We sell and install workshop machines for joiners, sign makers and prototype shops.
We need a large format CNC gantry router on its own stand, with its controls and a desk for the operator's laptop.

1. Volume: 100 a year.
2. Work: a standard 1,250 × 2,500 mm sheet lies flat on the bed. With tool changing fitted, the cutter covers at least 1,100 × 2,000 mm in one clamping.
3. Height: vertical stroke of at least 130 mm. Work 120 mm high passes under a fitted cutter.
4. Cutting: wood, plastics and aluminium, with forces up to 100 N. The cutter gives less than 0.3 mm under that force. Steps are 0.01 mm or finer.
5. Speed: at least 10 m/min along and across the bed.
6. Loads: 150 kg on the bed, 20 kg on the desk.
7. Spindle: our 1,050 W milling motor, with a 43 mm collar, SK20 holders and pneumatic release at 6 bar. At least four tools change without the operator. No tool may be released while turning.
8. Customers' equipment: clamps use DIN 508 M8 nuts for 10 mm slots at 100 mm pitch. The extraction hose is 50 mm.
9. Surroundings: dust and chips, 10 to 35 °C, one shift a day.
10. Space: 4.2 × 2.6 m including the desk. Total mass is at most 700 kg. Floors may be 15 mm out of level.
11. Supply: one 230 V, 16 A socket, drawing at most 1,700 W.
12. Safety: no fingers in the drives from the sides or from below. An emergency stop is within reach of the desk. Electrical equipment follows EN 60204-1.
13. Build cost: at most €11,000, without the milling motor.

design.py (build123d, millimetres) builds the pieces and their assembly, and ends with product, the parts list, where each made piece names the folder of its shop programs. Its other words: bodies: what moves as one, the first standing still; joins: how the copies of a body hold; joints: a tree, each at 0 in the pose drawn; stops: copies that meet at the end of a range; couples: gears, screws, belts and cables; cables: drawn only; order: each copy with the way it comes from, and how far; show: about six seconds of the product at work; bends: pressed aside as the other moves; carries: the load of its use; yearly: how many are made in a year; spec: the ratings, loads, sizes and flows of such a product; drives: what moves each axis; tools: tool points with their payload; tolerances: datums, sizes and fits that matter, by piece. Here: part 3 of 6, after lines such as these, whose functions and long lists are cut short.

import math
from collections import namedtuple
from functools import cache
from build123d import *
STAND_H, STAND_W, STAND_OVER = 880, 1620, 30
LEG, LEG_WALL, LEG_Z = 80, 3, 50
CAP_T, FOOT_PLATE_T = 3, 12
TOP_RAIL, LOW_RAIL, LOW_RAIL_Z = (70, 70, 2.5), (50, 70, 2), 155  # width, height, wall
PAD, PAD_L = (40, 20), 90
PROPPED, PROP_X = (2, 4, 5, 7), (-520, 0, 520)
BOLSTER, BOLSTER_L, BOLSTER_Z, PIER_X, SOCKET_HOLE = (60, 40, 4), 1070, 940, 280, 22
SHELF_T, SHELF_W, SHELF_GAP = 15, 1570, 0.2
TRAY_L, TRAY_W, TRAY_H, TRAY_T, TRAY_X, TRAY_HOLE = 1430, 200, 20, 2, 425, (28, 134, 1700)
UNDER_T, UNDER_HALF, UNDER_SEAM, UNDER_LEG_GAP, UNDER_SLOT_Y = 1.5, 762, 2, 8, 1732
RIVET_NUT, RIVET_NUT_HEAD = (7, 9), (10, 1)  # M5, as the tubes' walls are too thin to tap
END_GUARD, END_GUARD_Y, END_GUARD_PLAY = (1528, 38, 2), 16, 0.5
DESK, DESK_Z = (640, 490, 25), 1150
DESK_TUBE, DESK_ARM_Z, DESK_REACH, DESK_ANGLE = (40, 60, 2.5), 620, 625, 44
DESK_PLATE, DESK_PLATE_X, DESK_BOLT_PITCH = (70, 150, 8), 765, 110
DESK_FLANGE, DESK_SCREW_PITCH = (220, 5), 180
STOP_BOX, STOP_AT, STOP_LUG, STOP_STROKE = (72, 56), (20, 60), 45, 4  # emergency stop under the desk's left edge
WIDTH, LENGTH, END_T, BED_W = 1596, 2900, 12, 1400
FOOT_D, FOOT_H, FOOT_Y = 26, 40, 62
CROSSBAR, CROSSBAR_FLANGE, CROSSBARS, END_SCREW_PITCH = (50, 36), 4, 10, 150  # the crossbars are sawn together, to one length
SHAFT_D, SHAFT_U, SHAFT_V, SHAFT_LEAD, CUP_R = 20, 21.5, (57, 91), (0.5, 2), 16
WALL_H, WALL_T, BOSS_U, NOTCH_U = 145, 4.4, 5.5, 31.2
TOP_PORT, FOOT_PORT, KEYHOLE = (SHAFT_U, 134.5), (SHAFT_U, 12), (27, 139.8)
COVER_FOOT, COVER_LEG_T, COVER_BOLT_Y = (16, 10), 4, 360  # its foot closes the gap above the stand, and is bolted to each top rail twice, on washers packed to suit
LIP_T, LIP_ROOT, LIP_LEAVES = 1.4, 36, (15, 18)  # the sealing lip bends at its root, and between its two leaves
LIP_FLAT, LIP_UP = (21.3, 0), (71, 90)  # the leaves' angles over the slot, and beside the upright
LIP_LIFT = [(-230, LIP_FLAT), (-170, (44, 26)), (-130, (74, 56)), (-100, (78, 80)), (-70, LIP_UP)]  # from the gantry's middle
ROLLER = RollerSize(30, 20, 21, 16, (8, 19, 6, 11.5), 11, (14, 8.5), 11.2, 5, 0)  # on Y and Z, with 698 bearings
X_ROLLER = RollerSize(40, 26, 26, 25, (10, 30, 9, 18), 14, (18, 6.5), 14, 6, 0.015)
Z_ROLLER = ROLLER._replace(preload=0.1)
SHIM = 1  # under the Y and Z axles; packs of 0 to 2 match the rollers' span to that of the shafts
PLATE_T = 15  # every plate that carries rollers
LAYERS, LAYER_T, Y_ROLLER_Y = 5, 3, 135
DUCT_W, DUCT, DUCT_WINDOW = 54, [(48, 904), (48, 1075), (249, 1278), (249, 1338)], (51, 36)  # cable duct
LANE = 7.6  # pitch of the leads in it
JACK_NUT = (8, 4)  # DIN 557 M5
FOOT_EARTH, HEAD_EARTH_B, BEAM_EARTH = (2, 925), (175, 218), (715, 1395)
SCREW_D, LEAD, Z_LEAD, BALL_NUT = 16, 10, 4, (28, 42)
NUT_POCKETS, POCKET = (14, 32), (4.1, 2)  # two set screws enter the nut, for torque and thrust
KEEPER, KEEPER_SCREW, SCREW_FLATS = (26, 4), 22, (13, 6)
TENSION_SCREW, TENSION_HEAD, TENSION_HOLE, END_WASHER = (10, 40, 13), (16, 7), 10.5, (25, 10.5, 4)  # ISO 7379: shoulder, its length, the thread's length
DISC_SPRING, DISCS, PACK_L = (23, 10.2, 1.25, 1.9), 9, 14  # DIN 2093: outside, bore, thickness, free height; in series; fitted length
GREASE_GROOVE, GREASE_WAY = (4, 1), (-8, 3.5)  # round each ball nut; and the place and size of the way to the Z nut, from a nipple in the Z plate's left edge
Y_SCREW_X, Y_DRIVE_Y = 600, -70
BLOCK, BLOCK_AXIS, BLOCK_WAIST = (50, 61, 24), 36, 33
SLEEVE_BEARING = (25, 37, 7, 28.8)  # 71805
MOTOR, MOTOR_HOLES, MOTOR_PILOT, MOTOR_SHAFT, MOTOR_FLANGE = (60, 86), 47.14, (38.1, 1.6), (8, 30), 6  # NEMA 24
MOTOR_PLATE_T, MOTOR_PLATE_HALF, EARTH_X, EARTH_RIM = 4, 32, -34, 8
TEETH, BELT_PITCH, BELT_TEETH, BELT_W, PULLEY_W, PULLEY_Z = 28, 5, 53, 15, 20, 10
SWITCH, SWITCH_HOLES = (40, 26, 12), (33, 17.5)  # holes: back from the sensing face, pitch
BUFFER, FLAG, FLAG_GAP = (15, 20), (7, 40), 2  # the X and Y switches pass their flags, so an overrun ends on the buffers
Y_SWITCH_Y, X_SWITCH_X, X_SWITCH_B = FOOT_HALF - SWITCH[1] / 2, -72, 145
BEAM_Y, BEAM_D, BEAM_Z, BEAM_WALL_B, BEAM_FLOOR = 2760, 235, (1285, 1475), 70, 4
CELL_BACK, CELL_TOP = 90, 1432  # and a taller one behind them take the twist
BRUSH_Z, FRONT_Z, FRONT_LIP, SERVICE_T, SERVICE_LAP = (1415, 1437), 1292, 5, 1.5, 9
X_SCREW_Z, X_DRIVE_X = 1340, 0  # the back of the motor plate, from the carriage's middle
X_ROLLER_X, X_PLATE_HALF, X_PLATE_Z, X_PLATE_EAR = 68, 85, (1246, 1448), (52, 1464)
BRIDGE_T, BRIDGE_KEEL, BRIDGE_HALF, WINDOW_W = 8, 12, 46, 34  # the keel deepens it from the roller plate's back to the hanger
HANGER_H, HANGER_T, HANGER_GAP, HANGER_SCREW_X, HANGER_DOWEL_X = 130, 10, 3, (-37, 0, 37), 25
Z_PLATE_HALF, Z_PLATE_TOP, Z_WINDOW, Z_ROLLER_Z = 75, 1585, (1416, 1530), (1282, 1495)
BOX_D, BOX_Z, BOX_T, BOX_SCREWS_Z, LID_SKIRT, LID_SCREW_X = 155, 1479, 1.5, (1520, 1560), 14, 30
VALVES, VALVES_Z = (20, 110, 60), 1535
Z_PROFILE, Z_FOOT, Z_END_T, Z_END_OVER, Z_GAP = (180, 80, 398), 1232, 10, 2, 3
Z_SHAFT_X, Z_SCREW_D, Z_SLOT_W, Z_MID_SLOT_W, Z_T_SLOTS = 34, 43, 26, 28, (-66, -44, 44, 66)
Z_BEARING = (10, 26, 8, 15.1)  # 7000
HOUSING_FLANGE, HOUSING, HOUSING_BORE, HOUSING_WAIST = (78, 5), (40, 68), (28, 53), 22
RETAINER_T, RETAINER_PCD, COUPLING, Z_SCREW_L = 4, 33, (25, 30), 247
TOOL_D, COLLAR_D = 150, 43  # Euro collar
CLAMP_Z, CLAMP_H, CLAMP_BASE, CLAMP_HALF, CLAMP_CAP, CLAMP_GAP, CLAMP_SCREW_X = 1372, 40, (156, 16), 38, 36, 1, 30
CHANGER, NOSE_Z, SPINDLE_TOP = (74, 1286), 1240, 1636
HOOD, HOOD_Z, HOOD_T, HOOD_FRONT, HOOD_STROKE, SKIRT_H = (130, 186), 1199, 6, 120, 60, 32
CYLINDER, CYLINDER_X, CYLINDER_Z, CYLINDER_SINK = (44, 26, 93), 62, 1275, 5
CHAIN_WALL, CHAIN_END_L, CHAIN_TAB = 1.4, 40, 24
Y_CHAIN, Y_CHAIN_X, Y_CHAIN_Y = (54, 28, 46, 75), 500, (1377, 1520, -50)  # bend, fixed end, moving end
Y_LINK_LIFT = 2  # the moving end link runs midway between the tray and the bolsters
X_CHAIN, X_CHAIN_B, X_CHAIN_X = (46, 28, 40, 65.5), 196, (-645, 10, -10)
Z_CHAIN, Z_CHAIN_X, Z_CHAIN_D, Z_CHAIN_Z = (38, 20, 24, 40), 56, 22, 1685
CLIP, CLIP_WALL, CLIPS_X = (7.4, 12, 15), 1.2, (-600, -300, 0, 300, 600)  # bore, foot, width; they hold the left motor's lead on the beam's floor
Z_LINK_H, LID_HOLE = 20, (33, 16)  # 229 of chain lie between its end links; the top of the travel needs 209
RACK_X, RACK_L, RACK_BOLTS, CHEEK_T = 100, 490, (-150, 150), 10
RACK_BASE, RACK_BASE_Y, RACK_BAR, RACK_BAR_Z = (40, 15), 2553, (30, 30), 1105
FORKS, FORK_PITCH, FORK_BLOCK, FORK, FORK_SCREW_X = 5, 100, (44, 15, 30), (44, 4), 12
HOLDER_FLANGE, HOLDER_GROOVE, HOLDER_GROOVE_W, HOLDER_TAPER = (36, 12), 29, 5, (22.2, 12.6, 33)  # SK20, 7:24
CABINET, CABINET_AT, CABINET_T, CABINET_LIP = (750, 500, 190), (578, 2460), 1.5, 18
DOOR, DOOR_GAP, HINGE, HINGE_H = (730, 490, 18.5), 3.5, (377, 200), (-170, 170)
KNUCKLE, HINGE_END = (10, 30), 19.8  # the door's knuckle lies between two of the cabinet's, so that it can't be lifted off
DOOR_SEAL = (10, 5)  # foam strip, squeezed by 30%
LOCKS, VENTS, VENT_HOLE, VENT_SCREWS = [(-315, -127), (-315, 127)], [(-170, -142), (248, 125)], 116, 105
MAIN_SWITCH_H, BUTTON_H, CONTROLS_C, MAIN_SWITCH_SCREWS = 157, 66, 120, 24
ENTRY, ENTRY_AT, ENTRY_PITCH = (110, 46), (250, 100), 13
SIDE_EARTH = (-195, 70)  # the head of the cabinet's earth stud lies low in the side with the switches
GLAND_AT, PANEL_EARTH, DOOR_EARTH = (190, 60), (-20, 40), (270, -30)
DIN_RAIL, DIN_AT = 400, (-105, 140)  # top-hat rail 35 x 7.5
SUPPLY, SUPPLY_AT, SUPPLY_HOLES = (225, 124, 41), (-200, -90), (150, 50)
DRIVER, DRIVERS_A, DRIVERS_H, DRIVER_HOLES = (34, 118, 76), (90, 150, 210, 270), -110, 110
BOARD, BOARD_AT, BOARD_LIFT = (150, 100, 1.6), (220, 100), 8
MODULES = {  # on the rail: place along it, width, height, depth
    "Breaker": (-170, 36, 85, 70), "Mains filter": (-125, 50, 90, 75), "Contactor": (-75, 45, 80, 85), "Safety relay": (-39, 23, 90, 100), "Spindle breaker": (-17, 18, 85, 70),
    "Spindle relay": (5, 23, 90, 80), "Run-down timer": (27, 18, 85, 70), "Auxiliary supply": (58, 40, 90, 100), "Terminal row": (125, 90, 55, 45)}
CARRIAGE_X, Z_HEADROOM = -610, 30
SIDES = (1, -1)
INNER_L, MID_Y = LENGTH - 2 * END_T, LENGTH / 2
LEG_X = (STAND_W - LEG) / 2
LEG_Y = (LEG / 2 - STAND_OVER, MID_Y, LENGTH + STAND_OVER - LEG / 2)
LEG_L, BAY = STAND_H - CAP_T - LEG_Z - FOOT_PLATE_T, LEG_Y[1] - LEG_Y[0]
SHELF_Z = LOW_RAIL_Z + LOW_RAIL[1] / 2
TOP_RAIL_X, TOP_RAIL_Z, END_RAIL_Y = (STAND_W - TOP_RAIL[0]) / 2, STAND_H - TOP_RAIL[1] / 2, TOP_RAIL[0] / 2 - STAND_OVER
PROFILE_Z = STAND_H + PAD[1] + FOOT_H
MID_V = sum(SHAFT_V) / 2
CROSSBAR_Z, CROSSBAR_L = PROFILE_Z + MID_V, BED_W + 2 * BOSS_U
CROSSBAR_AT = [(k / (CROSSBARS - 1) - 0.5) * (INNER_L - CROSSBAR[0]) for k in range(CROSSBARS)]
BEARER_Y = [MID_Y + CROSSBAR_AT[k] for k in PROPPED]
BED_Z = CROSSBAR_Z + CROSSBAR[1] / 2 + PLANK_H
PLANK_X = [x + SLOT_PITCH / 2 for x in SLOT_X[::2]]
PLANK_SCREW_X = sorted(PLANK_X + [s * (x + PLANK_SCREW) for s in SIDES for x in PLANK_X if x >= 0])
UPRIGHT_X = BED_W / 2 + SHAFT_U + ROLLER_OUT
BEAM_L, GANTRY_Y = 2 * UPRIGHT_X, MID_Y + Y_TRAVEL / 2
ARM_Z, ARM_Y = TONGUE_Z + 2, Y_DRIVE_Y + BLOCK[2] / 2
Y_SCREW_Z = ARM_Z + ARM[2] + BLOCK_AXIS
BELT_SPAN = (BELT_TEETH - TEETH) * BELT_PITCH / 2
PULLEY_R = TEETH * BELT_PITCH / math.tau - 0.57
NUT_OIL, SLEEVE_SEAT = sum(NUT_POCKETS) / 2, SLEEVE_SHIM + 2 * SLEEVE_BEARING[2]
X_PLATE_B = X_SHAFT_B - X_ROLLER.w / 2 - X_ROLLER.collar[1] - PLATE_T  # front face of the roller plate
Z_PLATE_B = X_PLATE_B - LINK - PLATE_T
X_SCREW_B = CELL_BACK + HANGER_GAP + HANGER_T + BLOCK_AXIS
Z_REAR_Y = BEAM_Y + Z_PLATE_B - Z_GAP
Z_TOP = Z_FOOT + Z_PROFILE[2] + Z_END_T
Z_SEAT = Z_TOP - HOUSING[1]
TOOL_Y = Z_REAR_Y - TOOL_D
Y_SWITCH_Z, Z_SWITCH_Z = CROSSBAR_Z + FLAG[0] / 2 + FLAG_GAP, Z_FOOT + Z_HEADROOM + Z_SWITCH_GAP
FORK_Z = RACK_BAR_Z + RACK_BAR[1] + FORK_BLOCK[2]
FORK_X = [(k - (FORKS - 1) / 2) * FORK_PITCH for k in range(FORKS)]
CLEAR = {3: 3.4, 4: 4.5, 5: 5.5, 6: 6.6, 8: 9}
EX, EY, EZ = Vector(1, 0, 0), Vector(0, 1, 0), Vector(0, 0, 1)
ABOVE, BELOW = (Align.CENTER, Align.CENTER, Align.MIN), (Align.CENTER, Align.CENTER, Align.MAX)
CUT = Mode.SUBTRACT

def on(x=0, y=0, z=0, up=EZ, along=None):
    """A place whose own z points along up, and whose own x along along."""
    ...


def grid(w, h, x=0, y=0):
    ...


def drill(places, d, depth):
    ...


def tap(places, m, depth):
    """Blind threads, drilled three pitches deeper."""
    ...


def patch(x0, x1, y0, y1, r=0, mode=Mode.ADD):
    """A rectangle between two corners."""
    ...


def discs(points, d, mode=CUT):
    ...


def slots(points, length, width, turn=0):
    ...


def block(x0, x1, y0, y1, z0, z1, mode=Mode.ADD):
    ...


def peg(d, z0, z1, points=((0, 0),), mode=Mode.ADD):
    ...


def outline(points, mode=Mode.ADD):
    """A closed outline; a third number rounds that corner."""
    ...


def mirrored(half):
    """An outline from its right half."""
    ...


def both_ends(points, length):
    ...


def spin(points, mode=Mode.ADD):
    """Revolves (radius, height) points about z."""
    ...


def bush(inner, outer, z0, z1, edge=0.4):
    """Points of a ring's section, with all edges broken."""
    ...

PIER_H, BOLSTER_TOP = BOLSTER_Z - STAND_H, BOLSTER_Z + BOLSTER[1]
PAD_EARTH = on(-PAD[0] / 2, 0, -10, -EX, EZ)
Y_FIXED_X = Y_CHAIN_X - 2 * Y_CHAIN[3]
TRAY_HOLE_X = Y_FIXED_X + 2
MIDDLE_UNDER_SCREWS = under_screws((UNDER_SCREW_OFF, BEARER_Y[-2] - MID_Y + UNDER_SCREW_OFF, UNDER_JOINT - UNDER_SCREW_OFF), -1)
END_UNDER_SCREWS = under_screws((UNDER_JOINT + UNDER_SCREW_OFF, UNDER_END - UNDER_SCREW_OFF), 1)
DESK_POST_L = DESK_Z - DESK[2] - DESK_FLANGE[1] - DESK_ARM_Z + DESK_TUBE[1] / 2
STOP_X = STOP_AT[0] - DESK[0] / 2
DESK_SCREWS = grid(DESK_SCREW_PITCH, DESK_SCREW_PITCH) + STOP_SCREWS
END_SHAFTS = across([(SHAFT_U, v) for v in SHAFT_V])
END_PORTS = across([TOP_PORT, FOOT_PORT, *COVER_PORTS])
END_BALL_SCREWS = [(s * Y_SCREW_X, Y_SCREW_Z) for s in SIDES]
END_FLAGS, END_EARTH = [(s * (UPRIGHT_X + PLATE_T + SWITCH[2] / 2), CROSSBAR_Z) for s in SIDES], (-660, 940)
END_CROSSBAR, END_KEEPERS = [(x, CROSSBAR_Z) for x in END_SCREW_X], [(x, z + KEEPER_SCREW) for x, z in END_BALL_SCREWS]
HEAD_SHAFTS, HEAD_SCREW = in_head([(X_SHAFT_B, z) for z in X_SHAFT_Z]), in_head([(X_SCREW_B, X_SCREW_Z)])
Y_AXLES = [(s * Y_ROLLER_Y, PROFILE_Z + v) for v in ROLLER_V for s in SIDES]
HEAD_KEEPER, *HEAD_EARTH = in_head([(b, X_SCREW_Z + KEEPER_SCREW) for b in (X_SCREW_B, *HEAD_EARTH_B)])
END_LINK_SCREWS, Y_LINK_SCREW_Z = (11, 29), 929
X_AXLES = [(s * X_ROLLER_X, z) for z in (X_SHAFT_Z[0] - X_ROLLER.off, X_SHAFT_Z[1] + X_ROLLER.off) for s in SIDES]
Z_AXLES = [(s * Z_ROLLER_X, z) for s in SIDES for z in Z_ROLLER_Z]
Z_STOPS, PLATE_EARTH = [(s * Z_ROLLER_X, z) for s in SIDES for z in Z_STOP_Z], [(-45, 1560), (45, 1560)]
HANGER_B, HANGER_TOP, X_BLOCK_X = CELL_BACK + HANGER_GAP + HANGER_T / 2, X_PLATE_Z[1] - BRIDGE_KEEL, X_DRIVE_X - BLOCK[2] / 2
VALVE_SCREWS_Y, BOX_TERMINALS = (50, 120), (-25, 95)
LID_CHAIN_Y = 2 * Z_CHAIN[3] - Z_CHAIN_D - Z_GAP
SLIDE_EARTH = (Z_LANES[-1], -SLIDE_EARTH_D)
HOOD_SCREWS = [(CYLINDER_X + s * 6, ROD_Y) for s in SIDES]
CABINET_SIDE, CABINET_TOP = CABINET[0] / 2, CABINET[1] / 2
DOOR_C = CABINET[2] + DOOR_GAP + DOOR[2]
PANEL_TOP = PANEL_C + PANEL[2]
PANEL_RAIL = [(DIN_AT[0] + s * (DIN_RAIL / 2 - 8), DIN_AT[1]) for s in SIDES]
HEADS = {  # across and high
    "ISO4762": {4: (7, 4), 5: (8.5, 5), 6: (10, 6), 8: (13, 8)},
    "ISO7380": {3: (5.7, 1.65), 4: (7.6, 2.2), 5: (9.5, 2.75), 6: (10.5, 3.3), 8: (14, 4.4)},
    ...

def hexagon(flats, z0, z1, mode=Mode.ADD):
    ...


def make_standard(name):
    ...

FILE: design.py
def make_inner_ring(bearing):
    bore, _, width, ring = bearing
    with BuildPart() as inner:
        peg(ring, 0, width)
        peg(bore, 0, width, mode=CUT)
    return inner.part


def make_outer_ring(bearing):
    _, outside, width, ring = bearing
    with BuildPart() as outer:
        peg(outside, 0, width)
        peg(ring + 0.5, 0, width, mode=CUT)
    return outer.part


def make_levelling_foot():
    with BuildPart() as foot:
        spin([(0, 0), (45, 0, 2), (45, 11, 4), (14, 22), (11, 22), (11, 28), (6, 28), (6, 95), (0, 95)])
        with BuildSketch(Plane.XZ, mode=Mode.PRIVATE) as rib:
            outline([(12, 10), (42, 10), (42, 13.5), (14, 23.5), (12, 23.5)])
        for turn in range(0, 360, 45):
            extrude(Rot(Z=turn) * rib.sketch, 1.5, both=True)
    return foot.part


PLUG = (16, 10, (-84, -60))


def make_motor_case():
    """The flange's face is z = 0; the plug sits on the +y side."""
    side, length = MOTOR
    with BuildPart() as case:
        with BuildSketch():
            RectangleRounded(side, side, 5)
            discs(grid(MOTOR_HOLES, MOTOR_HOLES), 5.2)
        extrude(amount=-length)
        with BuildSketch(Plane.XY.offset(-MOTOR_FLANGE)):
            with Locations(*grid(side, side)):
                RectangleRounded(24, 24, 5)
        extrude(amount=-length, mode=CUT)
        for z in (-14, 14 - length):  # seams between the stack and its end shields
            with BuildSketch(Plane.XY.offset(z)):
                Rectangle(side, side)
                Rectangle(side - 1.6, side - 1.6, mode=CUT)
            extrude(amount=0.8, mode=CUT)
        peg(MOTOR_PILOT[0], 0, MOTOR_PILOT[1])
        block(-PLUG[0] / 2, PLUG[0] / 2, side / 2 - 1, side / 2 + PLUG[1], *PLUG[2])
        peg(MOTOR_SHAFT[0] + 0.06, 6 - length, MOTOR_PILOT[1], mode=CUT)
        peg(30.4, 15.9 - length, -15.9, mode=CUT)
    return case.part


def make_motor_rotor():
    d, out = MOTOR_SHAFT
    with BuildPart() as rotor:
        peg(d, 7 - MOTOR[1], out)
        peg(30, 16 - MOTOR[1], -16)
        block(d / 2 - 0.5, d, -d, d, out - 20, out, CUT)
    return rotor.part


def make_pulley(bore, flanged):
    """HTD 5M."""
    with BuildPart() as pulley:
        with BuildSketch():
            Circle(PULLEY_R)
            with PolarLocations(PULLEY_R - 0.5, TEETH, 180 / TEETH):
                Circle(1.55, mode=CUT)
        extrude(amount=PULLEY_W)
        for z in (0, PULLEY_W - 1.5) * flanged:
            peg(48, z, z + 1.5)
        peg(bore, 0, PULLEY_W, mode=CUT)
        drill([on(PULLEY_R, 0, PULLEY_W / 2, EX)], 4, PULLEY_R)
    return pulley.part


def make_belt():  # only its back; the teeth lie in the pulleys' grooves
    with BuildPart() as belt:
        with BuildSketch():
            with Locations((BELT_SPAN / 2, 0)):
                SlotCenterToCenter(BELT_SPAN, 2 * PULLEY_R + 3.4)
                SlotCenterToCenter(BELT_SPAN, 2 * PULLEY_R, mode=CUT)
        extrude(amount=BELT_W)
    return belt.part


def make_fixed_screw(length):  # the ball track is left plain
    """The keeper's end lies toward -z."""
    with BuildPart() as screw:
        Cylinder(SCREW_D / 2, length)
        tap(both_ends([(0, 0)], length), 8, 18)
        with Locations(*[(s * (SCREW_FLATS[0] + SCREW_D) / 2, 0, -length / 2) for s in SIDES]):
            Box(SCREW_D, SCREW_D, SCREW_FLATS[1], align=ABOVE, mode=CUT)
    return screw.part


def make_tension_screw():
    """Its shoulder seats on the ball screw's end, and so sets the springs' length."""
    (d, length, stud), (head, h) = TENSION_SCREW, TENSION_HEAD
    with BuildPart() as screw:
        spin([(0, -length - stud), (4, -length - stud), (4, -length), (d / 2, -length), (d / 2, 0), (head / 2, 0), (head / 2, h - 0.7), (head / 2 - 0.7, h), (0, h)])
        hexagon(5, h - 4, h, CUT)
    return screw.part


def make_disc_springs():  # the pack is one piece, at its fitted length
    """It stands on its rim, and takes the screw's head at its bore."""
    outer, inner, t, _ = DISC_SPRING
    pitch = PACK_L / DISCS
    with BuildPart() as pack:
        with BuildSketch(Plane.XZ):
            patch(inner / 2, outer / 2, 0, PACK_L)
            for k in range(DISCS + 1):
                mouth, root = (outer / 2, inner / 2 + 1) if k % 2 else (inner / 2, outer / 2 - 1)
                outline([(mouth, (k - 1) * pitch + t), (root, k * pitch), (mouth, (k + 1) * pitch - t)], CUT)
        revolve(axis=Axis.Z)
    return pack.part


def make_z_ball_screw():
    """z = 0 is the shoulder under its bearings."""
    r, top = Z_BEARING[0] / 2, 2 * Z_BEARING[2]
    with BuildPart() as screw:
        spin([(0, -Z_SCREW_L), (SCREW_D / 2 - 1, -Z_SCREW_L), (SCREW_D / 2, 1 - Z_SCREW_L), (SCREW_D / 2, -6), (7, -6), (7, 0), (r, 0), (r, top + 9), (4, top + 9), (4, top + 23), (0, top + 23)])
    return screw.part


def make_ball_nut():
    w, deep = GREASE_GROOVE
    with BuildPart() as nut:
        spin(bush(SCREW_D + 0.06, BALL_NUT[0] - 0.02, 0, BALL_NUT[1], 0.5))
        spin(bush(BALL_NUT[0] - 2 * deep, BALL_NUT[0] + 2, NUT_OIL - w / 2, NUT_OIL + w / 2), CUT)
        drill([on(BALL_NUT[0] / 2, 0, z, EX) for z in NUT_POCKETS], *POCKET)
        drill([on(BALL_NUT[0] / 2, 0, NUT_OIL, EX)], 3, BALL_NUT[0] / 2)
    return nut.part


def make_grease_nipple():
    with BuildPart() as nipple:
        hexagon(7, 0, 3)
        peg(6, -5, 0)
        spin([(0, -5), (1, -5), (1, 1.5), (2.5, 3), (0, 3)], CUT)
    return nipple.part


def make_flanged_screw(m, length):
    """ISO 7380-2."""
    with BuildPart() as screw:
        add(make_standard(f"ISO7380 M{m}x{length}"))
        peg(2 * m + 1.6, 0, 0.2 * m - 0.4)
    return screw.part


def make_rivet_nut():  # without the bead that setting raises behind the wall
    (d, length), (head, t) = RIVET_NUT, RIVET_NUT_HEAD
    with BuildPart() as nut:
        peg(head, 0, t)
        peg(d, -length, 0)
        peg(5, -length, t, mode=CUT)
    return nut.part


def make_washer(outer, inner, t):
    with BuildPart() as washer:
        peg(outer, 0, t)
        peg(inner, 0, t, mode=CUT)
    return washer.part


def make_jack_nut():
    side, h = JACK_NUT
    with BuildPart() as nut:
        Box(side, side, h, align=ABOVE)
        peg(5, 0, h, mode=CUT)
    return nut.part


def make_z_locknut():
    with BuildPart() as nut:
        peg(14, 0, 1)
        hexagon(14, 1, 8)
        peg(10, 0, 8, mode=CUT)
    return nut.part


def make_coupling():
    d, length = COUPLING
    with BuildPart() as coupling:
        spin(bush(MOTOR_SHAFT[0], d, 0, length))
        for s, z in ((1, 0), (-1, length - 10)):
            block(0, s * d, -0.5, 0.5, z, z + 10, CUT)
    return coupling.part


def make_fan(side, t, holes, m):
    with BuildPart() as fan:
        with BuildSketch():
            RectangleRounded(side, side, side / 12)
            discs([(0, 0)], side * 0.93)
            discs(grid(holes, holes), m)
            discs([(0, 0)], side * 0.45, Mode.ADD)
            with PolarLocations(side * 0.33, 7):
                Rectangle(side * 0.31, side * 0.06, rotation=20)
        extrude(amount=t)
    return fan.part


def make_home_switch():
    """It senses toward +x."""
    length, w, t = SWITCH
    with BuildPart() as switch:
        block(-length, 0, -w / 2, w / 2, 0, t)
        drill([on(-SWITCH_HOLES[0], s * SWITCH_HOLES[1] / 2, t) for s in SIDES], 3.2, t)
    return switch.part


def make_buffer():
    d, h = BUFFER
    with BuildPart() as buffer:
        spin([(0, -6), (2, -6), (2, 0), (d / 2, 0), (d / 2, h, 3), (0, h)])
    return buffer.part


def make_home_flag():
    with BuildPart() as spacer:
        hexagon(FLAG[0], 0, FLAG[1])
        peg(4, -6, 0)
    return spacer.part


def make_slot_grommet(t):
    w, length, _ = TRAY_HOLE
    with BuildPart() as grommet:
        for more, z0, z1 in ((1.2, -1.5, 0), (-0.1, 0, t), (6, t, t + 1.5)):
            with BuildSketch(Plane.XY.offset(z0)):
                SlotOverall(length + more, w + more, rotation=90)
                slots([(0, 0)], length - 4, w - 4, 90)
            extrude(amount=z1 - z0)
    return grommet.part


def make_grommet(size, r, t):
    """It lines a window in a sheet that lies on z = 0; its barb is below."""
    w, h = size
    with BuildPart() as grommet:
        for more, z0, z1 in ((1, -0.6, 0), (-0.1, 0, t), (4, t, t + 1.2)):
            with BuildSketch(Plane.XY.offset(z0)):
                RectangleRounded(w + more, h + more, r + more / 2)
                RectangleRounded(w - 2, h - 2, r - 1, mode=CUT)
            extrude(amount=z1 - z0)
    return grommet.part


def make_earth_lug():
    with BuildPart() as lug:
        with BuildSketch():
            Circle(4)
            patch(0, 10, -2, 2)
            discs([(0, 0)], 4.3)
        extrude(amount=0.8)
        block(8, 16, -2.5, 2.5, 0, 5)
    return lug.part

def chain_links(size, fixed, moving):
    """The bend's centre is the origin; the fixed run lies at y = -radius, the moving one at +radius, both toward +x."""
    w, h, pitch, r = size
    length = fixed + math.pi * r + moving
    count = round(length / pitch)

    def point(s):
        turn = min(max((s - fixed) / r, 0), math.pi)
        return Vector(max(fixed - s, s - fixed - math.pi * r, 0) - r * math.sin(turn), -r * math.cos(turn))

    pivots = [point(h / 2 + (length - h) * k / count) for k in range(count + 1)]
    links = [(Pos((a + b) / 2) * Rot(Z=math.degrees(math.atan2((b - a).Y, (b - a).X))), (b - a).length) for a, b in zip(pivots, pivots[1:])]
    for odd in (0, 1):
        with BuildSketch(mode=Mode.PRIVATE) as plates:
            for place, span in links[odd::2]:
                with Locations(place):
                    SlotCenterToCenter(span, h - 0.4 * odd)
            if not odd:
                discs([(p.X, p.Y) for p in pivots], h / 3)
        for s in SIDES:
            extrude(Pos(0, 0, s * (w / 2 - 0.8 * odd)) * plates.sketch, CHAIN_WALL, dir=-s * EZ)
    with Locations(*[place * Pos(0, s * (h / 2 - CHAIN_WALL / 2 - 0.3)) for place, _ in links for s in SIDES]):
        Box(0.35 * pitch, CHAIN_WALL, w - 2)


def make_y_chain():
    w, h, _, r = Y_CHAIN
    fixed = Y_CHAIN_Y[1] - Y_CHAIN_Y[0]
    with BuildPart() as chain:
        chain_links(Y_CHAIN, fixed, GANTRY_Y + Y_CHAIN_Y[2] - Y_CHAIN_Y[0])
        block(fixed - h / 3, fixed + CHAIN_TAB, -r - h / 2, h / 2 - r, w / 2 - CHAIN_WALL, w / 2)
        drill([on(fixed + CHAIN_TAB / 2, s * 9 - r, w / 2) for s in SIDES], CLEAR[4], CHAIN_WALL)
    return chain.part


def make_x_chain():
    w, h, _, r = X_CHAIN
    fixed = X_CHAIN_X[1] - X_CHAIN_X[0]
    with BuildPart() as chain:
        chain_links(X_CHAIN, fixed, CARRIAGE_X + X_CHAIN_X[2] - X_CHAIN_X[0])
        block(fixed - h * 0.7, fixed + CHAIN_TAB, -r - h / 2, CHAIN_WALL - r - h / 2, 0.1 - w / 2, w / 2 - 0.1)
        drill([on(fixed + CHAIN_TAB / 2, -r - h / 2, s * 19, -EY) for s in SIDES], CLEAR[3], CHAIN_WALL)
    return chain.part


LID_Z = Z_PLATE_TOP + BOX_T


def standing_link():
    """An end link of the Z chain that stands on z = 0, with its foot toward +y."""
    w, h = Z_CHAIN[:2]
    with BuildPart(mode=Mode.PRIVATE) as link:
        block(-w / 2, w / 2, -h / 2, h / 2, 0, Z_LINK_H)
        block(CHAIN_WALL - w / 2, w / 2 - CHAIN_WALL, -h, h / 2 - CHAIN_WALL, 0, Z_LINK_H, CUT)
        block(-w, w, -h, h / 2 - CHAIN_WALL, 0, 8, CUT)
        block(4 - w / 2, w / 2 - 4, h / 2, h / 2 + 12, 0, CHAIN_WALL)
        drill([on(s * 10, h / 2 + 8, CHAIN_WALL) for s in SIDES], CLEAR[3], CHAIN_WALL)
    return link.part


def make_z_chain():
    fixed = Z_CHAIN_Z - Z_TOP
    with BuildPart() as chain:
        chain_links(Z_CHAIN, fixed - Z_LINK_H + 8, Z_CHAIN_Z - LID_Z - Z_LINK_H)
        add(on(fixed, -Z_CHAIN[3], 0, -EX, EZ) * standing_link())
    return chain.part


def make_z_end_link():
    return standing_link()


def make_end_link(size, off):
    """Its web lies at z = 0, and the chain leaves toward -x."""
    w, h = size[0] - 1, size[1]
    with BuildPart() as link:
        block(0, CHAIN_END_L, -w / 2, w / 2, 0, h)
        block(0, CHAIN_END_L, CHAIN_WALL - w / 2, w / 2 - CHAIN_WALL, CHAIN_WALL, h, CUT)
        drill([on(x, off, CHAIN_WALL) for x in END_LINK_SCREWS], CLEAR[4], CHAIN_WALL)
    return link.part


def make_cable_clip():
    """Its foot lies on y = 0, and the lead runs along z under its hook."""
    bore, foot, width = CLIP
    r = bore / 2
    with BuildPart() as clip:
        with BuildSketch():
            discs([(0, r)], bore + 2 * CLIP_WALL, Mode.ADD)
            discs([(0, r)], bore)
            patch(-bore, bore, -bore, r, mode=CUT)
            outline([(-r, r), (-r, 0), (-r - foot, 0), (-r - foot, CLIP_WALL), (-r - CLIP_WALL, CLIP_WALL), (-r - CLIP_WALL, r)])
        extrude(amount=width / 2, both=True)
    return clip.part


def lip_section(angles):
    """From the bead over the root to the tip, and back along its top."""
    under, headings = [Vector(u, KEYHOLE[1] - LIP_T / 2) for u in (KEYHOLE[0], LIP_ROOT)], (0, 0, *angles, angles[-1])
    for length, angle in zip(LIP_LEAVES, angles):
        under.append(under[-1] + EX.rotate(Axis.Z, angle) * length)
    over = [p + EY.rotate(Axis.Z, (a + b) / 2) * LIP_T / math.cos(math.radians(b - a) / 2) for p, a, b in zip(under, headings, headings[1:])]
    outline([(p.X, p.Y) for p in under + over[::-1]])


def make_sealing_lip(side):
    stations = [(-INNER_L / 2, LIP_FLAT), *[(GANTRY_Y - MID_Y + y, angles) for y, angles in LIP_LIFT], (INNER_L / 2, LIP_UP)]
    with BuildPart() as lip:
        for y, angles in stations:
            with BuildSketch(Plane.XY.offset(-side * y)):
                lip_section(angles)
        loft(ruled=True)
        peg(4.15, -INNER_L / 2, INNER_L / 2, [KEYHOLE])
    return lip.part


def make_beam_brush():  # bristles as one leaf, left out where the links part them
    with BuildPart() as brush:
        block(3, 4.4, BRUSH_Z[0], BRUSH_Z[1] + 10, -BEAM_L / 2, BEAM_L / 2)
        block(0, 5, BRUSH_Z[0], BRUSH_Z[1] - 1, CARRIAGE_X - 57, CARRIAGE_X + 57, CUT)
    return brush.part


def make_z_brush(width, gaps):  # bristles as one leaf, left out where the carriage parts them
    """Its back lies at x > 0."""
    with BuildPart() as brush:
        block(-width, 6, -0.7, 0.7, 0, Z_PROFILE[2])
        for low, high in gaps:
            block(-width, 0, -1, 1, low - 1 - Z_FOOT, high + 1 - Z_FOOT, CUT)
    return brush.part


SPINDLE_SHAFT_D, STUD_L = 20, 22


def make_spindle_motor():
    foot, top = CLAMP_Z - 2, CLAMP_Z + CLAMP_H
    with BuildPart() as motor:
        spin([(0, foot), (COLLAR_D / 2, foot), (COLLAR_D / 2, top), (30, top), (33, top + 16, 20), (33, top + 60, 40), (31, top + 70, 40), (31, SPINDLE_TOP - 62, 30),
              (34, SPINDLE_TOP - 50, 20), (33, SPINDLE_TOP, 14), (7, SPINDLE_TOP), (5, SPINDLE_TOP + 24), (0, SPINDLE_TOP + 24)])
        peg(SPINDLE_SHAFT_D + 0.06, foot, SPINDLE_TOP - 40, mode=CUT)
        with Locations((0, 0, top + 32), (0, 0, SPINDLE_TOP - 28)):  # cooling slots
            with PolarLocations(33, 14):
                Box(7, 4, 20, mode=CUT)
        block(-8, 8, -37, -28, top + 84, top + 116)  # switch
    return motor.part


def make_changer_head():
    side, low = CHANGER
    with BuildPart() as head:
        with BuildSketch(Plane.XY.offset(low)):
            RectangleRounded(side, side, 9)
            discs([(0, 0)], SPINDLE_SHAFT_D + 0.06)
        extrude(amount=CLAMP_Z - 2 - low)
    return head.part


def make_spindle_shaft():
    big, small, length = HOLDER_TAPER
    r, z = SPINDLE_SHAFT_D / 2, NOSE_Z + length
    with BuildPart() as shaft:
        spin([(big / 2, NOSE_Z), (16, NOSE_Z), (17, NOSE_Z + 1), (17, NOSE_Z + 18), (22, NOSE_Z + 24), (22, CHANGER[1] - 0.1), (r, CHANGER[1] - 0.1), (r, SPINDLE_TOP - 40.1), (0, SPINDLE_TOP - 40.1),
              (0, z + STUD_L + 1), (5, z + STUD_L + 1), (5, z), (small / 2, z)])
    return shaft.part


GROOVE_TOP, HOLDER_NOSE, CUTTER = -6, -40, (6, 56)


def make_tool_holder():
    """SK20 with its pull stud and collet nut; z = 0 is the gauge line."""
    (big, small, length), r, groove = HOLDER_TAPER, HOLDER_FLANGE[0] / 2, HOLDER_GROOVE / 2
    low, top = GROOVE_TOP - HOLDER_GROOVE_W, length + STUD_L
    with BuildPart() as holder:
        spin([(0, top), (3.5, top), (5, top - 2), (5, top - 5), (3, top - 7), (3, length + 4), (4.8, length + 3), (4.8, length), (small / 2, length), (big / 2, 0), (big / 2, -2), (r, -2),
              (r, GROOVE_TOP), (groove, GROOVE_TOP), (groove, low), (r, low), (r, -2 - HOLDER_FLANGE[1]), (11, -2 - HOLDER_FLANGE[1]), (11, -24), (14, -24), (14, HOLDER_NOSE + 4),
              (11, HOLDER_NOSE), (CUTTER[0] / 2, HOLDER_NOSE), (CUTTER[0] / 2, HOLDER_NOSE + 22), (0, HOLDER_NOSE + 22)])
    return holder.part


def make_cutter():
    """Two straight flutes, ground to an edge."""
    d, length = CUTTER
    with BuildPart() as cutter:
        peg(d, -length, 0)
        peg(d * 0.8, -length, 24 - length, [(s * d / 2.2, 0) for s in SIDES], CUT)
    return cutter.part


CYLINDER_SCREWS_Z, ROD_X, ROD_PLATE_T = (1295, 1350), 14, 8


def make_cylinder_body():
    w, t, h = CYLINDER
    screws = [on(Z_T_SLOTS[-1] - CYLINDER_X, -t / 2, z - CYLINDER_Z, -EY) for z in CYLINDER_SCREWS_Z]
    with BuildPart() as body:
        with BuildSketch():
            RectangleRounded(w, t, 2)
        extrude(amount=h)
        peg(8.06, 0, h - 2, [(s * ROD_X, 0) for s in SIDES], CUT)
        drill(screws, CLEAR[6], t)
        drill(screws, 11, CYLINDER_SINK)
    return body.part


def make_cylinder_rods():
    with BuildPart() as rods:
        block(-CYLINDER[0] / 2, CYLINDER[0] / 2, -9, 9, 0, ROD_PLATE_T)
        peg(8, 0, 98, [(s * ROD_X, 0) for s in SIDES])
        drill([on(x - CYLINDER_X, 0, ROD_PLATE_T) for x, _ in HOOD_SCREWS], 4, ROD_PLATE_T)
    return rods.part


def make_hood_skirt():  # bristles as one leaf
    half, back = HOOD[0] / 2, HOOD[1] - HOOD_FRONT
    ring = lambda inset: [(half - inset, inset - HOOD_FRONT, 50 - inset), (half - inset, back - inset, 20 - inset)]
    with BuildPart() as skirt:
        for inset, depth in ((7, 1.4), (2.4, SKIRT_H)):
            with BuildSketch():
                outline(mirrored(ring(1)))
                outline(mirrored(ring(inset)), CUT)
            extrude(amount=-depth)
    return skirt.part


def make_t_nut():
    """DIN 508 for a 10 slot; its shoulders lie at z = 0."""
    with BuildPart() as nut:
        block(-7.5, 7.5, -7.5, 7.5, -6, 0)
        block(-4.85, 4.85, -7.5, 7.5, 0, 6)
        peg(8, -6, 6, mode=CUT)
    return nut.part


SENSOR_OFF, SENSOR_FOOT = -36, 5


def make_length_sensor():
    with BuildPart() as sensor:
        block(SENSOR_OFF, 12, -12, 12, 0, SENSOR_FOOT)
        peg(34, 0, 30, [(SENSOR_OFF, 0)])
        peg(20, 30, 44, [(SENSOR_OFF, 0)])
        peg(CLEAR[8], 0, SENSOR_FOOT, mode=CUT)
    return sensor.part


def make_vice():
    with BuildPart() as vice:
        block(-45, 45, -65, 65, 0, 16)
        for y0, y1 in ((-65, -42), (-5, 18), (48, 65)):
            block(-45, 45, y0, y1, 16, 42)
        with Locations(on(0, 18, 29, EY)):
            Cylinder(6, 62, align=ABOVE)
    return vice.part


def make_valve_block():
    """Three valves on one manifold; its ports face z = 0."""
    t, length, h = VALVES
    with BuildPart() as valves:
        Box(length, h, t, align=ABOVE)
        for y in (-h / 6, h / 6):
            block(-length / 2, length / 2, y - 0.5, y + 0.5, t - 2, t, CUT)
        drill([on(s * (VALVE_SCREWS_Y[1] - VALVE_SCREWS_Y[0]) / 2, 0, 0, -EZ) for s in SIDES], 4, 10)
    return valves.part


def make_box_terminals():
    with BuildPart() as strip:
        block(-35, 35, -10, 10, 0, 4)
        block(-25, 25, -10, 10, 0, 20)
        drill([on(s * 30, 0, 4) for s in SIDES], CLEAR[3], 4)
    return strip.part


def make_hinge_fork():
    """The door's knuckle stands on z = 0."""
    (d, h), side = KNUCKLE, CABINET_SIDE - HINGE[0]
    with BuildPart() as hinge:
        peg(d, -HINGE_END, h + 0.4 + HINGE_END)
        block(side, 1.5, 0, 28, -HINGE_END, h + 0.4 + HINGE_END)
        block(-d, d, -d, d / 2 + 1, 0, h + 0.4, CUT)
        peg(6, -HINGE_END, h + 0.4 + HINGE_END, mode=CUT)
    return hinge.part


def make_hinge_socket():
    d, h = KNUCKLE
    with BuildPart() as hinge:
        peg(d, 0, h)
        block(DOOR[0] / 2 - HINGE[0], 0, -2.5, 2.5, 0, h)
        peg(6.1, 0, h, mode=CUT)
    return hinge.part


CAM_Z = CABINET[2] - CABINET_T - DOOR_C


def make_lock_housing():
    with BuildPart() as housing:
        spin([(6.05, CAM_Z + 0.1), (9.5, CAM_Z + 0.1), (9.5, 0), (14, 0), (13, 3), (8.05, 3), (8.05, -3), (6.05, -3)])
    return housing.part


def make_lock_insert():
    with BuildPart() as insert:
        peg(12, CAM_Z, 0)
        peg(16, -3, 0)
        block(-4, 4, -1.5, 1.5, 0, 3)
        block(-4, 4, -4, 4, CAM_Z - 3.8, CAM_Z)
        drill([on(z=CAM_Z - 3.8, up=-EZ)], 5, 11)
    return insert.part


def make_panel_nut(m):
    with BuildPart() as nut:
        hexagon(m + 5, 0, 4)
        peg(m, 0, 4, mode=CUT)
    return nut.part


def make_door_seal():
    """At its free thickness, under the door's rim."""
    (w, h), (width, t) = (side + 4 for side in DOOR[:2]), DOOR_SEAL
    with BuildPart() as seal:
        with BuildSketch():
            Rectangle(w, h)
            Rectangle(w - 2 * width, h - 2 * width, mode=CUT)
        extrude(amount=t)
    return seal.part


PLUG_D = 37


def make_mains_plug():
    """CEE 7/7; the cord enters at z = 0."""
    r = PLUG_D / 2
    with BuildPart() as plug:
        spin([(0, 0), (6, 0), (7, 18), (r, 32, 6), (r, 56), (0, 56)])
        peg(4.8, 56, 75, [(s * 9.5, 0) for s in SIDES])
    return plug.part


GUARD = (134, 5)


def make_vent_guard():
    side, t = GUARD
    with BuildPart() as guard:
        with BuildSketch():
            RectangleRounded(side, side, 5)
            with GridLocations(44, 9, 2, 10):
                Rectangle(41, 5, mode=CUT)
            discs(grid(VENT_SCREWS, VENT_SCREWS), CLEAR[4])
        extrude(amount=t)
    return guard.part


SWITCH_SCREWS = [(s * MAIN_SWITCH_SCREWS, -s * MAIN_SWITCH_SCREWS) for s in SIDES]


def make_main_switch():
    with BuildPart() as switch:
        block(-30, 30, -30, 30, -60, 0)
        peg(8.1, -20, 0, mode=CUT)
        drill([on(x, y) for x, y in SWITCH_SCREWS], 4, 12)
    return switch.part


def make_switch_plate():
    with BuildPart() as plate:
        with BuildSketch():
            RectangleRounded(67, 67, 4)
            discs([(0, 0)], 8.06)
            discs(SWITCH_SCREWS, CLEAR[4])
        extrude(amount=8)
    return plate.part


def make_switch_handle():
    with BuildPart() as handle:
        spin([(0, -18), (4, -18), (4, -1.1), (5.5, -1.1), (5.5, -0.1), (4, -0.1), (4, 8.1), (27, 8.1), (25, 24, 3), (0, 24)])
        with BuildSketch(Plane.XY.offset(24)):
            SlotOverall(50, 13, rotation=90)
        extrude(amount=14)
    return handle.part


def make_start_button():
    with BuildPart() as button:
        spin([(0, -42), (11, -42), (11, 0), (14, 0), (14, 8, 2), (10, 8), (10, 11, 1.5), (0, 11)])
    return button.part


def make_stop_box():
    """Its face is z = 0; its lugs bear on the desk toward +y."""
    (side, depth), lug = STOP_BOX, STOP_BOX[0] / 2 - DESK_FLANGE[1]
    with BuildPart() as box:
        with BuildSketch():
            RectangleRounded(side, side, 6)
        extrude(amount=-depth)
        block(-STOP_LUG - 9, STOP_LUG + 9, lug, side / 2, -depth / 2 - 12, 12 - depth / 2)
        drill([on(s * STOP_LUG, lug, -depth / 2, -EY) for s in SIDES], CLEAR[4], DESK_FLANGE[1])
        peg(30, 0, 10)
        peg(16.1, -14, 10, mode=CUT)
        peg(20, -2 - STOP_STROKE, -1, mode=CUT)
    return box.part


def make_stop_button():
    neck = 10 + STOP_STROKE
    with BuildPart() as button:
        spin([(0, -8), (8, -8), (8, -2), (9.8, -2), (9.8, -1), (8, -1), (8, neck), (20, neck, 1), (20, neck + 12, 5), (0, neck + 15)])
    return button.part


ENTRY_HOLES = [((k - 3) * ENTRY_PITCH, s * 11) for s in SIDES for k in range(7)]


def make_entry_plate():
    w, h = ENTRY
    with BuildPart() as plate:
        for more, z0, z1 in ((12, 0, 4), (-0.1, -CABINET_T, 0), (1.2, -CABINET_T - 2, -CABINET_T)):
            with BuildSketch(Plane.XY.offset(z0)):
                RectangleRounded(w + more, h + more, 5 + more / 2)
                discs(ENTRY_HOLES[:13], 7.4)
            extrude(amount=z1 - z0)
    return plate.part


def make_regulator():
    with BuildPart() as unit:
        block(-22, 22, -20, 20, 0, 44)
        for d, y, length in ((34, -20, -75), (28, 20, 38)):
            with Locations(on(0, y, 22, math.copysign(1, length) * EY)):
                Cylinder(d / 2, abs(length), align=ABOVE)
        with Locations(on(22, 0, 22, EX)):  # the inlet's coupling plug
            Cylinder(6, 30, align=ABOVE)
        drill([on(s * 14, 0, 0, -EZ) for s in SIDES], 4, 10)
    return unit.part


RAIL_H = 7.5


def make_top_hat_rail():
    with BuildPart() as rail:
        with BuildSketch(Plane.YZ):
            outline(mirrored([(13.5, 0), (13.5, RAIL_H - 1), (17.5, RAIL_H - 1), (17.5, RAIL_H), (12.5, RAIL_H), (12.5, 1)]))
        extrude(amount=DIN_RAIL / 2, both=True)
        drill([on(a - DIN_AT[0], 0, 1) for a, _ in PANEL_RAIL], CLEAR[4], 1)
    return rail.part


def make_module(name):
    """A unit that clips onto the top-hat rail, whose face is z = 0."""
    _, w, h, depth = MODULES[name]
    with BuildPart() as module:
        with BuildSketch(Plane.YZ):
            outline(mirrored([(17.55, 0), (17.55, -1), (17, -1), (17.55, -4), (18.9, -4), (18.9, 0), (h / 2, 0), (h / 2, depth * 0.65), (22.5, depth * 0.65), (22.5, depth)]))
        extrude(amount=w / 2, both=True)
    return module.part


def make_drive_supply():
    with BuildPart() as supply:
        Box(*SUPPLY, align=ABOVE)
        peg(56, SUPPLY[2] - 2, SUPPLY[2], [(-55, 0)], CUT)
        block(SUPPLY[0] / 2 - 16, SUPPLY[0], -SUPPLY[1], SUPPLY[1], 25, SUPPLY[2], CUT)
        drill([on(x, y, 0, -EZ) for x, y in grid(*SUPPLY_HOLES)], 4, 6)
    return supply.part


def make_stepper_driver():
    w, h, depth = DRIVER
    with BuildPart() as driver:
        block(-w / 2, w / 2, -h / 2, h / 2, 0, 2)
        block(-w / 2, w / 2, 10 - h / 2, h / 2 - 10, 0, depth - 10)
        for y0, y1 in ((-44, -10), (14, 42)):  # keyed plugs
            block(-6, 6, y0, y1, depth - 10, depth)
        for x in (-13, -9):
            block(x - 1, x + 1, 10 - h / 2, h / 2 - 10, 12, depth, CUT)
        drill([on(0, s * DRIVER_HOLES / 2, 2) for s in SIDES], CLEAR[4], 2)
    return driver.part


# Where everything stands

def spread(frame, points, z=0, up=EZ):
    return [frame * on(x, y, z, up) for x, y in points]


def flip(frame, z=0):
    return frame * on(z=z, up=-EZ)


LEGS = [(s * LEG_X, y) for s in SIDES for y in LEG_Y]
BAYS = [(a + b) / 2 for a, b in zip(LEG_Y, LEG_Y[1:])]
FEET = [(s * (BED_W / 2 + SHAFT_U), y) for y in (FOOT_Y, LENGTH - FOOT_Y) for s in SIDES]
PROPS, CROSSBAR_FOOT, PROP_NUT_H = [(x, y) for x in PROP_X for y in BEARER_Y], CROSSBAR_Z - CROSSBAR[1] / 2, HEADS["ISO4032"][6][1]
COVER_BOLTS = [(s * TOP_RAIL_X, y + k * COVER_BOLT_Y) for s in SIDES for y in BAYS for k in (-1, 1)]
UNDERGUARDS = [on(0, MID_Y, STAND_H - TOP_RAIL[1] - RIVET_NUT_HEAD[1] - UNDER_T, EZ, -s * EX) for s in SIDES]  # front, rear
DESK_WAY = Vector(math.sin(math.radians(DESK_ANGLE)), -math.cos(math.radians(DESK_ANGLE)), 0)
DESK_ROOT = Vector(DESK_PLATE_X, -STAND_OVER - DESK_PLATE[2], DESK_ARM_Z)
DESK_MID = DESK_ROOT + DESK_WAY * DESK_REACH
DESK_BASE = Pos(DESK_MID.X, DESK_MID.Y, DESK_Z - DESK[2])
STOP = DESK_BASE * on(STOP_X, STOP_AT[1], -STOP_BOX[0] / 2, -EX, -EY)
DESK_BOLTS = [(DESK_PLATE_X, DESK_ARM_Z + s * DESK_BOLT_PITCH / 2) for s in SIDES]

RAILS = [on(s * BED_W / 2, MID_Y, PROFILE_Z, -s * EY, s * EX) for s in SIDES]
BARS = [on(0, MID_Y + y, CROSSBAR_Z, EX, EY) for y in CROSSBAR_AT]
ENDS = [on(0, END_T, 0, -EY), on(0, LENGTH - END_T, 0, EY, -EX)]
layer = lambda s, k: on(s * (UPRIGHT_X + (k + 0.5) * LAYER_T) - LAYER_T / 2, GANTRY_Y, 0, EX)
inside = lambda points, out=0: [on(s * (UPRIGHT_X - out), GANTRY_Y + y, z, -s * EX) for s in SIDES for y, z in points]
outside = lambda points, out=0: [on(s * (UPRIGHT_X + PLATE_T + out), GANTRY_Y + y, z, s * EX) for s in SIDES for y, z in points]
ARMS = [on(s * UPRIGHT_X, GANTRY_Y + ARM_Y, ARM_Z, EZ, s * EX) for s in SIDES]
BEAM = on(0, BEAM_Y, 0, EX)
X_PLATE = on(CARRIAGE_X, BEAM_Y + X_PLATE_B + PLATE_T, 0, -EY)
Z_PLATE = on(CARRIAGE_X, BEAM_Y + Z_PLATE_B + PLATE_T, 0, -EY)
HANGER = on(CARRIAGE_X, BEAM_Y + HANGER_B + HANGER_T / 2, 0, -EY)
BRIDGE = Pos(CARRIAGE_X, BEAM_Y, X_PLATE_Z[1])
BOX = Pos(CARRIAGE_X, BEAM_Y + Z_PLATE_B, 0)
SLIDE, TOOL = Pos(CARRIAGE_X, Z_REAR_Y, 0), Pos(CARRIAGE_X, TOOL_Y, 0)
Z_AXIS = SLIDE * Pos(0, -Z_SCREW_D, 0)
Z_MOTOR = Z_AXIS * on(0, 0, Z_TOP + HOUSING_FLANGE[1], -EZ, EY)
CAB = on(*CABINET_AT, SHELF_Z + SHELF_T + CABINET_TOP, EX)
MAIN_SWITCH, BUTTON = (CAB * on(-CABINET_SIDE, h, CONTROLS_C, -EX) for h in (MAIN_SWITCH_H, BUTTON_H))
LOCK_AT, VENT_AT = spread(CAB, LOCKS, DOOR_C), spread(CAB, VENTS, DOOR_C)
HINGE_AT = [CAB * on(HINGE[0], h, HINGE[1], EY) for h in HINGE_H]
BOARD_C = PANEL_TOP + BOARD_LIFT

# Axles in fours: right side, left side, Z, and the larger ones of X; the first two of each four are set by screws
Y_AXLE_AT, Z_AXLE_AT, X_AXLE_AT = inside(Y_AXLES, SHIM), spread(Z_PLATE, Z_AXLES, PLATE_T + SHIM), spread(X_PLATE, X_AXLES, 0, -EZ)
AXLES = Y_AXLE_AT + Z_AXLE_AT


def on_axles(axles, size, *heights):
    """Heights count from the axle's collar."""
    return [frame * Pos(0, 0, size.collar[1] + z) for frame in axles for z in heights]


ROLLER_SEATS, X_ROLLER_SEATS = (on_axles(axles, size, 0, size.w - size.bearing[2]) for axles, size in ((AXLES, ROLLER), (X_AXLE_AT, X_ROLLER)))
Z_STACK = Z_ROLLER.w - Z_ROLLER.preload  # the end screw draws a Z roller's inner rings onto their spacer
Y_JACKS = [(s * (UPRIGHT_X + PLATE_T / 2), GANTRY_Y + y, z) for s in SIDES for y, z in Y_AXLES[:2]]

# Three nut drives: right side, left side, X; for each its frame, the turn toward its motor, and the turns of motor and sleeve
DRIVES = [*[on(s * Y_SCREW_X, GANTRY_Y + Y_DRIVE_Y, Y_SCREW_Z, -EY) for s in SIDES], on(CARRIAGE_X + X_DRIVE_X, BEAM_Y + X_SCREW_B, X_SCREW_Z, EX, -EZ)]
TOWARD = [frame * Rot(Z=turn) for frame, turn in zip(DRIVES, (0, 180, 180))]
MOTORS = [frame * Pos(BELT_SPAN, 0) * Rot(Z=turn) for frame, turn in zip(TOWARD, (0, 180, -90))]
SLEEVES = [frame * Rot(Z=turn) for frame, turn in zip(DRIVES, (180, 0, 90))]
STRIPS = [frame * on(-BLOCK[0] / 2, 0, 0, -EX, EZ) for frame in TOWARD]
SLEEVE_SEATS = [frame * Pos(0, 0, k * SLEEVE_BEARING[2] - SLEEVE_SEAT) for frame in DRIVES for k in (0, 1)]
Z_SEATS = [Z_AXIS * Pos(0, 0, Z_SEAT + k * Z_BEARING[2]) for k in (1, 0)]
SWITCHES = [*[on(s * (UPRIGHT_X + PLATE_T), GANTRY_Y + Y_SWITCH_Y, Y_SWITCH_Z, s * EX, -EZ) for s in SIDES],
            BRIDGE * on(X_SWITCH_X, X_SWITCH_B, BRIDGE_T, EZ, EY), BOX * on(0, 0, Z_SWITCH_Z, -EY, -EZ)]
Y_CHAIN_Z, X_CHAIN_Z = STAND_H + TRAY_T + Y_CHAIN[0] / 2, BEAM_Z[0] + BEAM_FLOOR + X_CHAIN[1] / 2
Y_LINK_Z = Y_CHAIN_Z + Y_LINK_LIFT
Y_LINK = on(Y_CHAIN_X + Y_CHAIN[1] / 2, GANTRY_Y + Y_CHAIN_Y[2], Y_LINK_Z, -EX)
X_LINK = BRIDGE * on(X_CHAIN_X[2], X_CHAIN_B, 0, -EZ)
Z_LINK = BOX * Pos(Z_CHAIN_X, LID_CHAIN_Y, LID_Z)
duct_lane = lambda k: (k - 3.5) * LANE
LEFT_LANE = DUCT[3][0] + duct_lane(1)
RING_NUTS = [flip(frame, -SLEEVE_SEAT) for frame in SLEEVES]
PADS = [on(x, y + s * (PAD[1] - PAD_L / 2), STAND_H + PAD[1] / 2, s * EY, -s * EX) for x, y in FEET for s in [math.copysign(1, MID_Y - y)]]
Y_FIXED = [Pos(Y_FIXED_X + s * 9, Y_CHAIN_Y[1] + CHAIN_TAB / 2, STAND_H) for s in SIDES]
Y_LINK_HOLES, Z_LINK_HOLES = [(x, Y_LINK_Z - Y_LINK_SCREW_Z) for x in END_LINK_SCREWS], [(s * 10, Z_CHAIN[1] / 2 + 8) for s in SIDES]
TERMINAL_HOLES = [(BOX_TERMINALS[0] + s * 30, BOX_TERMINALS[1]) for s in SIDES]
PLUG_AT = on(520, LENGTH + 50, PLUG_D / 2, -EX)
GLAND = CAB * on(CABINET_SIDE, *GLAND_AT, EX)

KEEPERS = [*[on(x, END_T, z, EY, -EX) for x, z in END_BALL_SCREWS], on(UPRIGHT_X, BEAM_Y + X_SCREW_B, X_SCREW_Z, -EX, -EY)]
SPRUNG_ENDS = [*[on(x, LENGTH, z, EY) for x, z in END_BALL_SCREWS], outside(HEAD_SCREW)[1]]

# Earth points, all masked bare. Screwed: motor plate, Z plate, stand, rear end plate, the right upright's foot and head, beam, that head and the Z plate again, Z top plate.
# On studs: panel, cabinet and door.
on_upright = lambda at, along: on(UPRIGHT_X, GANTRY_Y + at[0], at[1], -EX, along)
PLATE_LUGS = [Z_PLATE * on(x, z, 0, -EZ, -EY) for x, z in PLATE_EARTH]
SCREWED_LUGS = [TOWARD[0] * on(EARTH_X, 0, MOTOR_PLATE_T, EZ, EY), PLATE_LUGS[0], PADS[2] * PAD_EARTH, ENDS[1] * on(*END_EARTH, 0, -EZ, -EX), on_upright(FOOT_EARTH, -EZ), on_upright(HEAD_EARTH[0], EZ),
                on(BEAM_EARTH[0], BEAM_Y + CELL_BACK, BEAM_EARTH[1], EY, EZ), on_upright(HEAD_EARTH[1], -EZ), PLATE_LUGS[1], SLIDE * on(*SLIDE_EARTH, Z_TOP, EZ, EY)]
STUD_LUGS = [CAB * Pos(*PANEL_EARTH, PANEL_TOP), CAB * on(CABINET_T - CABINET_SIDE, *SIDE_EARTH, EX, EZ), CAB * on(*DOOR_EARTH, DOOR_C - CABINET_T, -EZ)]
HOLDERS = [TOOL * Pos(0, 0, NOSE_Z), *[Pos(RACK_X + x, TOOL_Y, FORK_Z + FORK[1] - GROOVE_TOP) for x in FORK_X[:-1]]]
RACK_NUTS = [(RACK_X + x, RACK_BASE_Y) for x in RACK_BOLTS]
Z_SLOT_SCREWS = [(x, CLAMP_Z + CLAMP_H / 2) for x in Z_T_SLOTS] + [(Z_T_SLOTS[-1], z) for z in CYLINDER_SCREWS_Z]
TOOL_TIP, CHANGE_Z = [CARRIAGE_X, TOOL_Y, NOSE_Z + HOLDER_NOSE + 22 - CUTTER[1]], FORK_Z + FORK[1] - GROOVE_TOP - NOSE_Z
HERE = Location()

PLACES = {
    "Leg": [on(x, y, LEG_Z + FOOT_PLATE_T + LEG_L / 2, EZ, math.copysign(1, x) * EX) for x, y in LEGS[1:]],
    "Desk leg": [Pos(*LEGS[0], LEG_Z + FOOT_PLATE_T + LEG_L / 2)],

    "Leg cap": spread(HERE, LEGS, STAND_H - CAP_T),
    "Foot plate": spread(HERE, LEGS, LEG_Z),
    "Top rail": [on(s * TOP_RAIL_X, y, TOP_RAIL_Z, -s * EY, s * EX) for s in SIDES for y in BAYS],
    "Low rail": [on(s * LEG_X, y, LOW_RAIL_Z, -EY) for s in SIDES for y in BAYS],
    "Top cross rail": [on(0, y, TOP_RAIL_Z, EX) for y in (END_RAIL_Y, MID_Y, LENGTH - END_RAIL_Y)],
    "Low cross rail": [on(0, y, LOW_RAIL_Z, EX) for y in LEG_Y],
    "Top bearer": [on(0, y, TOP_RAIL_Z, EX) for y in BEARER_Y],
    "Pier": [on(s * PIER_X, y, STAND_H + PIER_H / 2, EZ, EY) for y in BEARER_Y for s in SIDES],
    "Bolster": [on(0, y, BOLSTER_Z + BOLSTER[1] / 2, EX) for y in BEARER_Y],
    "Shelf bearer": [on(0, y, LOW_RAIL_Z, EX) for y in BAYS],
    "Stand pad": PADS,
    "Desk sleeve": [on(x, -STAND_OVER, z, EY) for x, z in DESK_BOLTS],
    "Chain tray": [Pos(TRAY_X, MID_Y - s * TRAY_L / 2, STAND_H) for s in SIDES],
    "Tray grommet": [Pos(TRAY_HOLE_X, TRAY_HOLE[2], STAND_H)],
    "Tray nut": [flip(hole) for hole in Y_FIXED],
    "End guard": [on(0, END_GUARD_Y, STAND_H, EY, -EX), on(0, LENGTH - END_GUARD_Y, STAND_H, -EY)],
    "End underguard": UNDERGUARDS,
    "Middle underguard": UNDERGUARDS[:1],
    "Slotted underguard": UNDERGUARDS[1:],
    "Underguard grommet": [UNDERGUARDS[1] * Pos(TRAY_HOLE_X, UNDER_SLOT_Y - MID_Y)],
    **{name: [p for sheet in UNDERGUARDS for p in spread(sheet, MIDDLE_UNDER_SCREWS + END_UNDER_SCREWS, z, -EZ)] for name, z in (("Underguard screw", 0), ("Rivet nut", UNDER_T + RIVET_NUT_HEAD[1]))},
    "Levelling foot": spread(HERE, LEGS),
    "Foot locknut": spread(HERE, LEGS, LEG_Z, -EZ),
    "Shelf board": [on(0, BAYS[0], SHELF_Z, EZ, EY)],
    "Shelf strip": [on(0, y, SHELF_Z, EZ, EY) for y in BAYS],
    "Cabinet board": [on(0, BAYS[1], SHELF_Z, EZ, EY)],
    "Desk plate": [on(DESK_PLATE_X, -STAND_OVER, DESK_ARM_Z, -EY)],
    "Desk arm": [on(*DESK_ROOT, DESK_WAY, EZ.cross(DESK_WAY))],
    "Desk post": [on(DESK_MID.X, DESK_MID.Y, DESK_ARM_Z + (DESK_POST_L - DESK_TUBE[1]) / 2, EZ, EZ.cross(DESK_WAY))],
    "Desk flange": [DESK_BASE * Pos(0, 0, -DESK_FLANGE[1])],
    "Desk top": [DESK_BASE],
    "Stop box": [STOP],
    "Stop button": [STOP],
    "Desk screw": spread(DESK_BASE, DESK_SCREWS, -DESK_FLANGE[1], -EZ),
    "Desk bolt": [on(x, DESK_ROOT.Y, z, -EY) for x, z in DESK_BOLTS],
    "Desk nut": [on(x, LEG - STAND_OVER, z, EY) for x, z in DESK_BOLTS],

    "Side profile": RAILS,
    "Side cover": RAILS,
    "Right lip": RAILS[:1],
    "Left lip": RAILS[1:],
    "Y shaft": [rail * Pos(SHAFT_U, v) for rail in RAILS for v in SHAFT_V],
    "Crossbar": BARS[1:-1],
    "End crossbar": [BARS[0] * Rot(Y=180), BARS[-1]],
    "Crossbar screw": [rail * on(NOTCH_U, MID_V, z, EX) for rail in RAILS for z in CROSSBAR_AT],
    "Bed plank": [on(x, MID_Y, BED_Z, -s * EY, s * EX) for x in PLANK_X if x for s in [math.copysign(1, x)]],
    "Middle plank": [on(0, MID_Y, BED_Z, -EY)],
    "Plank screw": [Pos(x, MID_Y + y, BED_Z) for x in PLANK_SCREW_X for y in CROSSBAR_AT],
    "End plate": ENDS,
    "End shaft screw": spread(ENDS[0], END_SHAFTS + END_BALL_SCREWS, END_T) + spread(ENDS[1], END_SHAFTS, END_T),
    "End port screw": [p for end in ENDS for p in spread(end, END_PORTS, END_T)],
    "End crossbar screw": [p for end in ENDS for p in spread(end, END_CROSSBAR, END_T)],
